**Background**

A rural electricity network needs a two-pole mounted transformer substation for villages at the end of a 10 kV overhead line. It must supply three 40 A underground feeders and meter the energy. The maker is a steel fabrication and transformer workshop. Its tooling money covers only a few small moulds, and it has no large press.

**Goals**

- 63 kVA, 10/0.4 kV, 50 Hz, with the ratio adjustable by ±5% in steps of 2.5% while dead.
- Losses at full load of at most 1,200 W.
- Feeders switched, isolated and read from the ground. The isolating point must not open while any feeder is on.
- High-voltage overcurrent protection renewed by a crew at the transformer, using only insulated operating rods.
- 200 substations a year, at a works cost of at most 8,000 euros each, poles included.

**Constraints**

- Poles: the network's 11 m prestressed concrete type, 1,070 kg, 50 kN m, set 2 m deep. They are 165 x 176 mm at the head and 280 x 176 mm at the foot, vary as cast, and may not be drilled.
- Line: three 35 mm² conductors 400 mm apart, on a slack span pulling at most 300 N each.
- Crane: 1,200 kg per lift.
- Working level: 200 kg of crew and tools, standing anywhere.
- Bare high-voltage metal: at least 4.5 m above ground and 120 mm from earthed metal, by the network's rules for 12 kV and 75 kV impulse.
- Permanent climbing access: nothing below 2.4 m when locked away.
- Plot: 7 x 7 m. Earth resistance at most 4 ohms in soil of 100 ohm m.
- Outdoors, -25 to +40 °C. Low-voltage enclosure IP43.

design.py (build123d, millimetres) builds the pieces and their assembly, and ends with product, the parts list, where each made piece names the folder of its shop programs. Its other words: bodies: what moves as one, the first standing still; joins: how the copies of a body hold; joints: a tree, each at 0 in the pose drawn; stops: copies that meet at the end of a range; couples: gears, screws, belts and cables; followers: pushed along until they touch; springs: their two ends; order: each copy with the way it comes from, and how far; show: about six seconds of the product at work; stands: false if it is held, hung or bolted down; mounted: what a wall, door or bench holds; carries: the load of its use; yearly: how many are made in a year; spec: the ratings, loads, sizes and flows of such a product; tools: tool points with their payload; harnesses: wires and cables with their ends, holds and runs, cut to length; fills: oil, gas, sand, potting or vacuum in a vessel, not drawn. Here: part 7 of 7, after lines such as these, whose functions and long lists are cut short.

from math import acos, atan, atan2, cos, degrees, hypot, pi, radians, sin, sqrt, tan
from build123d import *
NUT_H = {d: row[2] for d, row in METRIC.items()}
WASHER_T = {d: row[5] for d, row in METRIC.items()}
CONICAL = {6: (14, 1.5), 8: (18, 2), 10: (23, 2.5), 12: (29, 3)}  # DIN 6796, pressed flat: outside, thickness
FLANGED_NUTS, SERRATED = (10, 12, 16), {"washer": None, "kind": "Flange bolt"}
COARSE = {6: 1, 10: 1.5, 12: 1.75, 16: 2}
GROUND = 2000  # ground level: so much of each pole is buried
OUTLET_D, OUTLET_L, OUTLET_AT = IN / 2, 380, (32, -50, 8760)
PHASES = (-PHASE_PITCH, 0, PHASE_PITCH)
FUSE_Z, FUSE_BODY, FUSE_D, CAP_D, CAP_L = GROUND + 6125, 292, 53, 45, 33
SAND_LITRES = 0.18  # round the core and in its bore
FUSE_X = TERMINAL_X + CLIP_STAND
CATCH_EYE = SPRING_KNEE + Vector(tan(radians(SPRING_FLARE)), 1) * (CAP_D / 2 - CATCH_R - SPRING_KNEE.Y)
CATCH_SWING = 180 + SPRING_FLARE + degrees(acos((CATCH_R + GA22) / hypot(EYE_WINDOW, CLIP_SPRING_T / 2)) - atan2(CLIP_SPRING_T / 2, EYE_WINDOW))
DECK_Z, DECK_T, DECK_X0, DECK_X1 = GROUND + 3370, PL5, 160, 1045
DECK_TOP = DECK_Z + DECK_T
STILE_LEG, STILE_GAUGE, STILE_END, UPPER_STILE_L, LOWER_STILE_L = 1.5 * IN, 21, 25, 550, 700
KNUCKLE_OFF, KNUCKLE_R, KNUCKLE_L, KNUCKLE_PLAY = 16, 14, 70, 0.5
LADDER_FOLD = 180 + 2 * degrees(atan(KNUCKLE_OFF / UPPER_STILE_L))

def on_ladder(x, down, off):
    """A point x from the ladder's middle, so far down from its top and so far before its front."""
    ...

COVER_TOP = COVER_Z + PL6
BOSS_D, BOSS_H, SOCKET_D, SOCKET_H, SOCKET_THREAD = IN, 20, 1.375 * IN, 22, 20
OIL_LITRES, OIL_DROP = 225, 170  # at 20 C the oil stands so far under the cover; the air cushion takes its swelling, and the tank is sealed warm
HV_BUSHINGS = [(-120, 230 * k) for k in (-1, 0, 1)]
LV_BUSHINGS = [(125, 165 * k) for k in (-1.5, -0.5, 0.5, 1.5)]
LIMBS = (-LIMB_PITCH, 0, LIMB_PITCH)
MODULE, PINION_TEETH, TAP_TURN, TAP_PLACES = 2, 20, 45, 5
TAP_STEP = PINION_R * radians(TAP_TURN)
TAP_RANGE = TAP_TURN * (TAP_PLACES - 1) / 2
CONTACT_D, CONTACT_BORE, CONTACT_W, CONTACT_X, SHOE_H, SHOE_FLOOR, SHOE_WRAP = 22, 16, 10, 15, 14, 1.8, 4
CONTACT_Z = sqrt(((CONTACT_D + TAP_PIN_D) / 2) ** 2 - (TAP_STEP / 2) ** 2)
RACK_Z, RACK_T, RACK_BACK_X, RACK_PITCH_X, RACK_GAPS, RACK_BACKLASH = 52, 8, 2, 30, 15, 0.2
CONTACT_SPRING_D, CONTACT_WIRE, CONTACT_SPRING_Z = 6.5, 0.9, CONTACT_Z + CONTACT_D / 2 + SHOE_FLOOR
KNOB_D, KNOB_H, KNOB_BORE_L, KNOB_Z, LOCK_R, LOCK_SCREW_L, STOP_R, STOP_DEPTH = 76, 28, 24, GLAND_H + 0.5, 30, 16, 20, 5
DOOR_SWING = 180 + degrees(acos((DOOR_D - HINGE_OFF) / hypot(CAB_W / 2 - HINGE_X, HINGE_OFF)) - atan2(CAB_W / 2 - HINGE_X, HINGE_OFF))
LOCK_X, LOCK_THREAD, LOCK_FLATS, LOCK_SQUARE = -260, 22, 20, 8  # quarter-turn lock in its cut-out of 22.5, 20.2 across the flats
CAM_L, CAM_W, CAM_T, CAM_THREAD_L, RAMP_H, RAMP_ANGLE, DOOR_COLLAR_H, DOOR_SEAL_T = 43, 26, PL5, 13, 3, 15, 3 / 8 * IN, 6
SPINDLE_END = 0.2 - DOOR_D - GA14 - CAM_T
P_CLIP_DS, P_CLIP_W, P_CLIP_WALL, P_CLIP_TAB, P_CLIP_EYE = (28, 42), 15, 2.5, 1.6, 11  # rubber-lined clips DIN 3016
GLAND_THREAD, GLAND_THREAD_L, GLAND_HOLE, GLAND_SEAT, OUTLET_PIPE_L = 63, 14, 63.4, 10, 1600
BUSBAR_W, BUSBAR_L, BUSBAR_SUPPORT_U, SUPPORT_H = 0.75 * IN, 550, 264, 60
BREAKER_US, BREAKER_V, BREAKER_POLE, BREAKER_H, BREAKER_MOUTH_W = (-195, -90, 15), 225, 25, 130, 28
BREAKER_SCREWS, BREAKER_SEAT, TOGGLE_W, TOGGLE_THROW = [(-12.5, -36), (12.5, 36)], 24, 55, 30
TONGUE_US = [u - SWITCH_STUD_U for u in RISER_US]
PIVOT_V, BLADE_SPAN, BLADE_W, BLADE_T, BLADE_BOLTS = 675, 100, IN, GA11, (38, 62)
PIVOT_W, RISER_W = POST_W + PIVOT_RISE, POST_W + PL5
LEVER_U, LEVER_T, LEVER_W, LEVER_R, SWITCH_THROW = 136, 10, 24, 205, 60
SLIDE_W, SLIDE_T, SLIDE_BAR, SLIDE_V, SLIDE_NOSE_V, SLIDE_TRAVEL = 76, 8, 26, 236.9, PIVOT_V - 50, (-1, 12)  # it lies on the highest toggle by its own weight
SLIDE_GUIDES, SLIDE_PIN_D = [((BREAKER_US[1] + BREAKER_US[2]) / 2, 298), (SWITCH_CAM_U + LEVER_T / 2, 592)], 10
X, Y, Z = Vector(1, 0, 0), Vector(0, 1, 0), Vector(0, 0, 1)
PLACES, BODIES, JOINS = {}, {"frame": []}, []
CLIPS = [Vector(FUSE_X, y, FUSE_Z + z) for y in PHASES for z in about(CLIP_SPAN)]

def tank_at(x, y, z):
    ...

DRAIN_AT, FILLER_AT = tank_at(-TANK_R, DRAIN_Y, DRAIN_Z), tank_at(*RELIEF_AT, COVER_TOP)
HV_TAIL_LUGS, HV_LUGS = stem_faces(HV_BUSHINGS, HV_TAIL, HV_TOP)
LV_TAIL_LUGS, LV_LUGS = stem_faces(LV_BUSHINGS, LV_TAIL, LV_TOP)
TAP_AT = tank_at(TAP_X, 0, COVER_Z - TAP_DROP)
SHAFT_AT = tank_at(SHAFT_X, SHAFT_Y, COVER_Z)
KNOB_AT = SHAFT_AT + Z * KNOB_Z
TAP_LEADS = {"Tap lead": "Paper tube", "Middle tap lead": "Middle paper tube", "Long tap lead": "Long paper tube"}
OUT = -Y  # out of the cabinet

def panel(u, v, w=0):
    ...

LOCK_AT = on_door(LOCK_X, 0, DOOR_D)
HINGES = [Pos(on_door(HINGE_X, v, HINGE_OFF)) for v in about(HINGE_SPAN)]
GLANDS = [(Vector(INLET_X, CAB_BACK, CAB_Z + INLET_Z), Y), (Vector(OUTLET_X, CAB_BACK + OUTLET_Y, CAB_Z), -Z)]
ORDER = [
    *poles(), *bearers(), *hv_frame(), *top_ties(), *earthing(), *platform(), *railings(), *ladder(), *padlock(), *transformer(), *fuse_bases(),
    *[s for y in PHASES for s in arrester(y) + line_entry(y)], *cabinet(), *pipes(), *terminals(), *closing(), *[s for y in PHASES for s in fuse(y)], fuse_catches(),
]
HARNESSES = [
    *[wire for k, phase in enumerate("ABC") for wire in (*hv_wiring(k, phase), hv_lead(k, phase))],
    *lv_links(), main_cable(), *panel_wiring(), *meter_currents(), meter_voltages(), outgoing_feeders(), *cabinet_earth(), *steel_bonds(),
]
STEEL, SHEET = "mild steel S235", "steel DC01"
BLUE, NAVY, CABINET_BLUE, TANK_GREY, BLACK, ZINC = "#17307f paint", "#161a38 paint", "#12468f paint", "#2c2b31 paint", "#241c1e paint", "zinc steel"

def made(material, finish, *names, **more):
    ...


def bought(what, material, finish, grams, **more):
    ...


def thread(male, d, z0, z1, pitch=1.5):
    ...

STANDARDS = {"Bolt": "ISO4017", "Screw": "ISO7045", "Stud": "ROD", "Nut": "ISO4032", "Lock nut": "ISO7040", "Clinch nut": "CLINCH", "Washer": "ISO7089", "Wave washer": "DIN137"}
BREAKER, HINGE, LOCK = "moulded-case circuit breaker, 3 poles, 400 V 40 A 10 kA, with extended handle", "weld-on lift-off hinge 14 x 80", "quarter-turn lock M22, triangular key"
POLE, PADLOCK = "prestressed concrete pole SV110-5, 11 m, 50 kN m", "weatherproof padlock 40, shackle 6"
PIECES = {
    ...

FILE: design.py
    **made("aluminium winding", "#a8562c enamel", "HV coil"),
    **made("insulation winding", "#b98d55 paper", "Core wrap", "Duct barrier"),
    **made("pressboard", "#b98d55 paper", "Clamp liner", "Phase barrier", "Tap guard"),
    **made("laminated pressboard", "#b98d55 paper", "End ring", "End collar", "Duct stick", "Lead cleat", "Lead keeper", "LV cleat"),
    **made("densified wood", "beech", "Core foot", "Press block"),
    **made("phenolic laminate", "#6b3f22 plastic", "Tap bar", "Tap rack"),
    **made("acetal (POM)", "white plastic", "Contact shoe", "Tap pinion"),
    **made("acetal (POM)", "black plastic", "Switch grip"),
    **made("PA6-GF30", "#d8d2bc plastic", "Contact carrier"),
    **made(SHEET, CABINET_BLUE, "Cabinet shell", "Cabinet front", "Cabinet floor", "Cabinet roof", "Drip strip", "Door"),
    **made(STEEL, CABINET_BLUE, "Door collar", "Door stile", "Door rail", "Tie bridge", "Cable anchor", "Roof lug"),
    **made("foam", "black foam", "Door seal"),
    **made("aluminium 5052-H32", "#d8b814 paint", "Warning sign"),
    **made("galvanised steel DX51D", ZINC, "Mounting plate"),
    **made("GPO-3 laminate", "#a3302a plastic", "Switch base", "Blade link", "Switch lever", "Switch cam", "Pole barrier", "Interlock slide"),
    **made("pultruded GRP", "#c8c49a plastic", "Switch crossbar", "Shield pillar"),
    **made("PC V0", "clear", "Shield", "Shield wall"),
    **{name: {"bought": f"{STANDARDS[kind]} {size}"} for name in PLACES for kind, _, size in [name.rpartition(" ")] if kind in STANDARDS},
    **{f"Lock washer M{d}": bought(f"conical spring lock washer DIN 6796 M{d}", "spring steel", ZINC, grams) for d, grams in zip(CONICAL, (1.4, 3.1, 6.5, 12.4))},
    **{f"Flange nut M{d}": bought(f"serrated flange lock nut EN 1661 M{d}, class 8", "steel", ZINC, grams, threads=thread(False, d, 0, d, COARSE[d])) for d, grams in zip(FLANGED_NUTS, (13, 20, 44))},
    **{
        f"Flange bolt M{d}x{length}": bought(f"serrated hexagon flange bolt EN 1665 M{d} x {length}, class 8.8", "steel", ZINC, grams, threads=thread(True, d, 0, -length, COARSE[d]))
        for d, length, grams in ((6, 16, 7), (10, 20, 29), (10, 25, 32), (10, 30, 34), (10, 40, 39), (12, 25, 48))
    },
    **{f"Spring pin {size}": bought(f"slotted spring pin ISO 8752 {size}", "stainless spring steel 301", "stainless steel", grams) for size, grams in (("4x24", 1.4), ("4x40", 2.4), ("5x10", 0.9))},
    "Brass nut M12": bought("brass hexagon nut ISO 4032 M12", "brass C360", "brass", 18, threads=thread(False, 12, 0, NUT_H[12], 1.75)),
    "Brass washer M12": bought("brass washer ISO 7089 M12", "brass C360", "brass", 6.8),
    "Sealing ring": bought("copper sealing washer DIN 7603 20 x 26 x 1.5", "copper", "copper", 2.8),
    "O ring": {"bought": "ORING 12x2.5"},
    **{name: bought("coated stainless pole band 20 x 0.76 with buckle", "stainless steel 304", BLACK, 110, flexible=True) for name in ("Pole band", "Pipe band")},
    "Pole": bought(POLE, "concrete", "#8d8680 concrete", 1070000),
    "Lifting loop": bought(POLE, STEEL, ZINC, 440),
    "Head loop": bought(POLE, STEEL, ZINC, 105),
    "Earth outlet": bought(POLE, STEEL, BLACK, 380),
    "Line clamp": bought("bolted loop clamp for 35 mm2, 10 kV, with cover", "aluminium A356", "black plastic", 450),
    "Strap pad": bought("EPDM rubber band 25.4 x 3, off the roll", "rubber EPDM", "black rubber", 19),
    **{name: bought(f"crepe paper insulating tube 8 x 3, {length} long", "paper", "#b98d55 paper", length // 40) for name, length in zip((*TAP_LEADS.values(), "Line tube"), (300, 380, 460, 250))},
    "Padlock shackle": bought(PADLOCK, "stainless steel 304", "stainless steel", 20),
    "Padlock body": bought(PADLOCK, "brass C360", "black plastic", 130),
    "Varistor": bought("zinc oxide varistor disc 32 x 30, 3 kV, 5 kA", "ceramic ZnO varistor", "dark grey ceramic", 135),
    "Diaphragm": bought("aluminium bursting disc 50 x 0.1", "aluminium 1050-H14", "aluminium", 0.5),
    "Relief valve": bought("filler plug with pressure relief valve 0.35 bar, M20 x 1.5", "brass C360", TANK_GREY, 220, threads=thread(True, SOCKET_THREAD, 0, -16)),
    "Oil gauge": bought("float oil level gauge, M20 x 1.5", "PA6", "clear", 90, threads=thread(True, SOCKET_THREAD, 0, -16)),
    "Drain valve": bought("oil drain and sampling valve, M20 x 1.5", "brass C360", "brass", 230, threads=thread(True, SOCKET_THREAD, 0, -16)),
    "Hinge pin half": bought(HINGE, STEEL, CABINET_BLUE, 58),
    "Hinge socket half": bought(HINGE, STEEL, CABINET_BLUE, 40),
    "Lock housing": bought(LOCK, "zinc", "black paint", 35, threads=thread(True, LOCK_THREAD, 0, -17)),
    "Lock spindle": bought(LOCK, "zinc", "black paint", 15, threads=thread(False, 6, SPINDLE_END, SPINDLE_END + CAM_THREAD_L, 1)),
    "Lock ring": bought("thin nut M22 x 1.5", STEEL, ZINC, 10, threads=thread(False, LOCK_THREAD, 0, 5)),
    "Pipe gland": bought("push-in conduit gland M63 x 1.5", "PA6", "black plastic", 85, threads=thread(True, GLAND_THREAD, 0, -GLAND_THREAD_L)),
    "Gland nut": bought("gland nut M63 x 1.5", "PA6", "black plastic", 16, threads=thread(False, GLAND_THREAD, 0, 8)),
    **{f"Cable clip {d}": bought(f"rubber-lined P-clip DIN 3016, {d} x 15", STEEL, "black plastic", grams) for d, grams in zip(P_CLIP_DS, (19, 24))},
    "Swan neck": bought("flexible polyethylene conduit 63, red", "HDPE", "#b01e28 plastic", 450),
    "Down pipe": bought("flexible polyethylene conduit 63, black", "HDPE", "black plastic", 700),
    "Outlet pipe": bought("polyethylene pipe 63", "HDPE", "black plastic", 1400),
    "Pipe coupler": bought("clip-on conduit coupler 63", "HDPE", "black plastic", 70),
    "Busbar support": bought("standoff insulator 60, M6, 1 kV", "BMC", "#a3302a plastic", 85, threads=thread(False, 6, 0, 14, 1) + thread(False, 6, SUPPORT_H - 14, SUPPORT_H, 1)),
    "Breaker case": bought(BREAKER, "BMC", "light grey plastic", 790),
    "Breaker toggle": bought(BREAKER, "PA6-GF30 V0", "black plastic", 10),
    "Current transformer": bought("current transformer 100/5 A, 660 V, class 0.5", "PC V0", "dark grey plastic", 350),
    "Meter": bought("three-phase energy meter 400 V 5 A, 2 W", "PC V0", "white plastic", 1300),
    "Test block": bought("test and shorting terminal block for three current transformers, S2 bridged, 400 V 10 A", "PA6 V0", "light grey plastic", 140),
    "DIN rail": bought("top-hat rail IEC 60715, 35 x 7.5, slotted", "galvanised steel DX51D", ZINC, 42),
    "Meter fuse": bought("modular fuse holder with rail clip and fuse 10x38, 500 V 2 A", "PA6 V0", "white plastic", 65),
    "LV arrester": bought("surge arrester module 275 V 20 kA with rail clip", "PA6 V0", "light grey plastic", 110),
}


def hinge(name, moves, at, axis, limits, on="frame", **more):
    return {"name": name, "type": "hinge", "on": on, "moves": moves, "at": at, "axis": axis, "range": limits, **more}


def slide(name, moves, at, axis, limits, on="frame", **more):
    return {**hinge(name, moves, at, axis, limits, on, **more), "type": "slide"}


THREE, SIX = range(1, 4), range(1, 7)
TAP_TRAVEL = TAP_STEP * (TAP_PLACES - 1) / 2
TAP_UNLOCK, FUSE_PULL, CATCH_OPEN = 7 * 360, 50, 130
FEEDERS_OFF = {f"feeder {k}": TOGGLE_THROW for k in THREE}
EARTH_RODS = [f"Earth rod-{k + 1}" for k in range(len(PLACES["Earth rod"]))]

product = {
    "name": "Two-pole transformer substation 63 kVA, 10/0.4 kV",
    "yearly": 200,
    "pieces": PIECES,
    "bodies": BODIES,
    "joins": JOINS,
    "joints": [
        hinge("door", "door", HINGES[0].position, Z, [0, DOOR_SWING], after={"lock": 90}, lifts_off=True, holds_by="hand"),
        hinge("lock", "lock", LOCK_AT, OUT, [0, 90], on="door", holds_by=["Lock housing-1", "Lock spindle-1"]),
        hinge("ladder", "ladder", on_ladder(0, UPPER_STILE_L, KNUCKLE_OFF), -X, [0, LADDER_FOLD]),
        hinge("main switch", "switch", panel(TONGUE_US[1], PIVOT_V, PIVOT_W), X, [0, SWITCH_THROW], after={"lock": 90, "door": 125, **FEEDERS_OFF}, holds_by=["Hinge post-2", "Switch blade-4"]),
        slide("interlock", "interlock", panel(*SLIDE_GUIDES[0], SLIDE_W), -Z, list(SLIDE_TRAVEL)),
        *[hinge(f"feeder {k}", f"toggle {k}", panel(u, BREAKER_V, TOGGLE_W), X, [0, TOGGLE_THROW], holds_by=[f"Breaker case-{k}", f"Breaker toggle-{k}"]) for k, u in zip(THREE, BREAKER_US)],
        hinge("tap knob", "tap knob", SHAFT_AT, Z, [-TAP_RANGE, TAP_RANGE], after={"tap lock": TAP_UNLOCK}),
        {**hinge("tap lock", "tap lock", KNOB_AT + X * LOCK_R, Z, [0, LOCK_SCREW_L * 360], on="tap knob", comes_out=True), "type": "screw", "pitch": 1},
        slide("tap rack", "tap rack", TAP_AT, -Y, [-TAP_TRAVEL, TAP_TRAVEL]),
        *[slide(f"contact {k}", f"contact {k}", TAP_AT + Vector(CONTACT_X, y, CONTACT_Z), Z, [0, 3], on="tap rack") for k, y in zip(THREE, LIMBS)],
        *[hinge(f"catch {k}", f"catch {k}", at + Vector(CATCH_EYE.Y, -CATCH_EYE.X), -Z, [0, CATCH_SWING], holds_by=[f"Fuse clip-{k}", f"Fuse catch-{k}"]) for k, at in zip(SIX, CLIPS)],
        *[slide(f"fuse {k}", f"fuse {k}", [FUSE_X, y, FUSE_Z], X, [0, FUSE_PULL], after={f"catch {2 * k - n}": CATCH_OPEN for n in (0, 1)}, comes_out=True) for k, y in zip(THREE, PHASES)],
    ],
    "stops": [
        {"joint": "door", "at": DOOR_SWING, "between": ["Door-1", "Cabinet front-1"]},
        *[{"joint": "ladder", "at": at, "between": ["Lower stile-1", "Upper stile-1"]} for at in (0, LADDER_FOLD)],
        *[{"joint": "main switch", "at": at, "between": ["Switch crossbar-1", "Switch bracket-1"]} for at in (0, SWITCH_THROW)],
        *[{"joint": "interlock", "at": at, "between": ["Interlock slide-1", "Slide guide-1"]} for at in SLIDE_TRAVEL],
        *[{"joint": f"catch {k}", "at": CATCH_SWING, "between": [f"Fuse catch-{k}", f"Clip spring-{k}"]} for k in SIX],
        *[{"joint": "tap knob", "at": at, "between": ["Spring pin 5x10-1", "Tap gland-1"]} for at in (-TAP_RANGE, TAP_RANGE)],
    ],
    "couples": [{"follows": "tap rack", "drive": "tap knob", "ratio": TAP_STEP / TAP_TURN, "between": ["Tap rack-1", "Tap pinion-1"]}],
    "followers": [
        *[{"joint": f"contact {k}", "between": [f"Contact ring-{k}", *[f"Tap pin-{6 * k - n}" for n in range(6)]], "toward": -1} for k in THREE],
        {"joint": "interlock", "between": ["Interlock slide-1", *[f"Breaker toggle-{k}" for k in THREE]], "toward": 1},
    ],
    "springs": [
        {"copy": f"Contact spring-{k}", "from": ["tap rack", TAP_AT + Vector(CONTACT_X, y, RACK_Z)], "to": [f"contact {k}", TAP_AT + Vector(CONTACT_X, y, CONTACT_SPRING_Z)]} for k, y in zip(THREE, LIMBS)
    ],
    "harnesses": HARNESSES,
    "order": ORDER,
    "show": [
        {"move": {"lock": 90}, "seconds": 0.4},
        {"move": {"door": 125}, "seconds": 1.2},
        {"move": FEEDERS_OFF, "seconds": 0.4},
        {"move": {"main switch": SWITCH_THROW}, "seconds": 0.4},
        {"move": {**{f"catch {k}": CATCH_OPEN for k in SIX}, "tap lock": TAP_UNLOCK}, "seconds": 0.5},
        {"move": {**{f"fuse {k}": FUSE_PULL for k in THREE}, "tap knob": TAP_TURN}, "seconds": 0.8},
        {"move": {**{f"fuse {k}": 0 for k in THREE}, "tap lock": 0}, "seconds": 0.6},
        {"move": {**{f"catch {k}": 0 for k in SIX}, "ladder": LADDER_FOLD}, "seconds": 1.2},
        {"move": {"main switch": 0}, "seconds": 0.4},
        {"move": dict.fromkeys(FEEDERS_OFF, 0), "seconds": 0.3},
        {"move": {"door": 0}, "seconds": 1},
        {"move": {"lock": 0}, "seconds": 0.3},
    ],
    "tools": [{"on": "Deck-1", "at": [(DECK_X0 + DECK_X1) / 2, 0, DECK_TOP], "payload_kg": 200}],
    "carries": [{"on": ["Deck-1"], "newtons": 2000}, {"on": ["Lower rung-2"], "newtons": 1000}],
    "fills": [{"in": "Tank floor-1", "of": "mineral oil", "litres": OIL_LITRES}, *[{"in": f"Fuse tube-{k}", "of": "quartz sand", "litres": SAND_LITRES} for k in THREE]],
    "stands": False,
    "mounted": ["Pole-1", "Pole-2", *EARTH_RODS],  # the ground holds them
    "spec": {
        "grams": 3500000,
        "volts": 10000, "amps": 91, "hz": 50, "ka": 2.3, "bil_kv": 75, "watts_lost": 1065, "cooling": "ONAN", "ip": "IP43",  # amps, ka and ip are the LV side's
        "size": [None, None, GROUND + OUTLET_AT[2] + OUTLET_L],
        "mates": [
            ["Fuse cap-1", "HV fuse 292"], ["Fuse clip-1", "HV clips 292", [FUSE_X, PHASES[0], FUSE_Z], Z],
            *[[copy, f"{what} 12/250", tank_at(*HV_BUSHINGS[0], COVER_TOP), Z] for copy, what in (("HV bushing-1", "bushing"), ("Tank cover-1", "tank hole"))],
            *[[copy, f"{what} 1/250", tank_at(*LV_BUSHINGS[0], COVER_TOP), Z] for copy, what in (("LV bushing-1", "bushing"), ("Tank cover-1", "tank hole"))],
            *[[copy, "stud M12", at - Z * (NUT_H[12] + WASHER_T[12]), Z] for copy, at in (("HV stem-1", HV_LUGS[0]), ("LV stem-1", LV_LUGS[0]))],
            ["DIN rail-1", "DIN rail"], ["LV arrester-1", "DIN foot"],
            ["Cabinet shell-1", "gland hole M63", *GLANDS[0]], ["Cabinet floor-1", "gland hole M63", *GLANDS[1]], ["Pipe gland-1", "gland M63"],
        ],
        "flows": [{"of": "mineral oil", "bar": 0.35, "in": FILLER_AT + Z * SOCKET_H, "out": DRAIN_AT - X * SOCKET_H, "bore": 10}],
        "swap": {"pull": X, "grip": "Fuse tube-1", "release": "catch 1", "live": False, "tools": False},  # catch 2 is opened too
    },
}
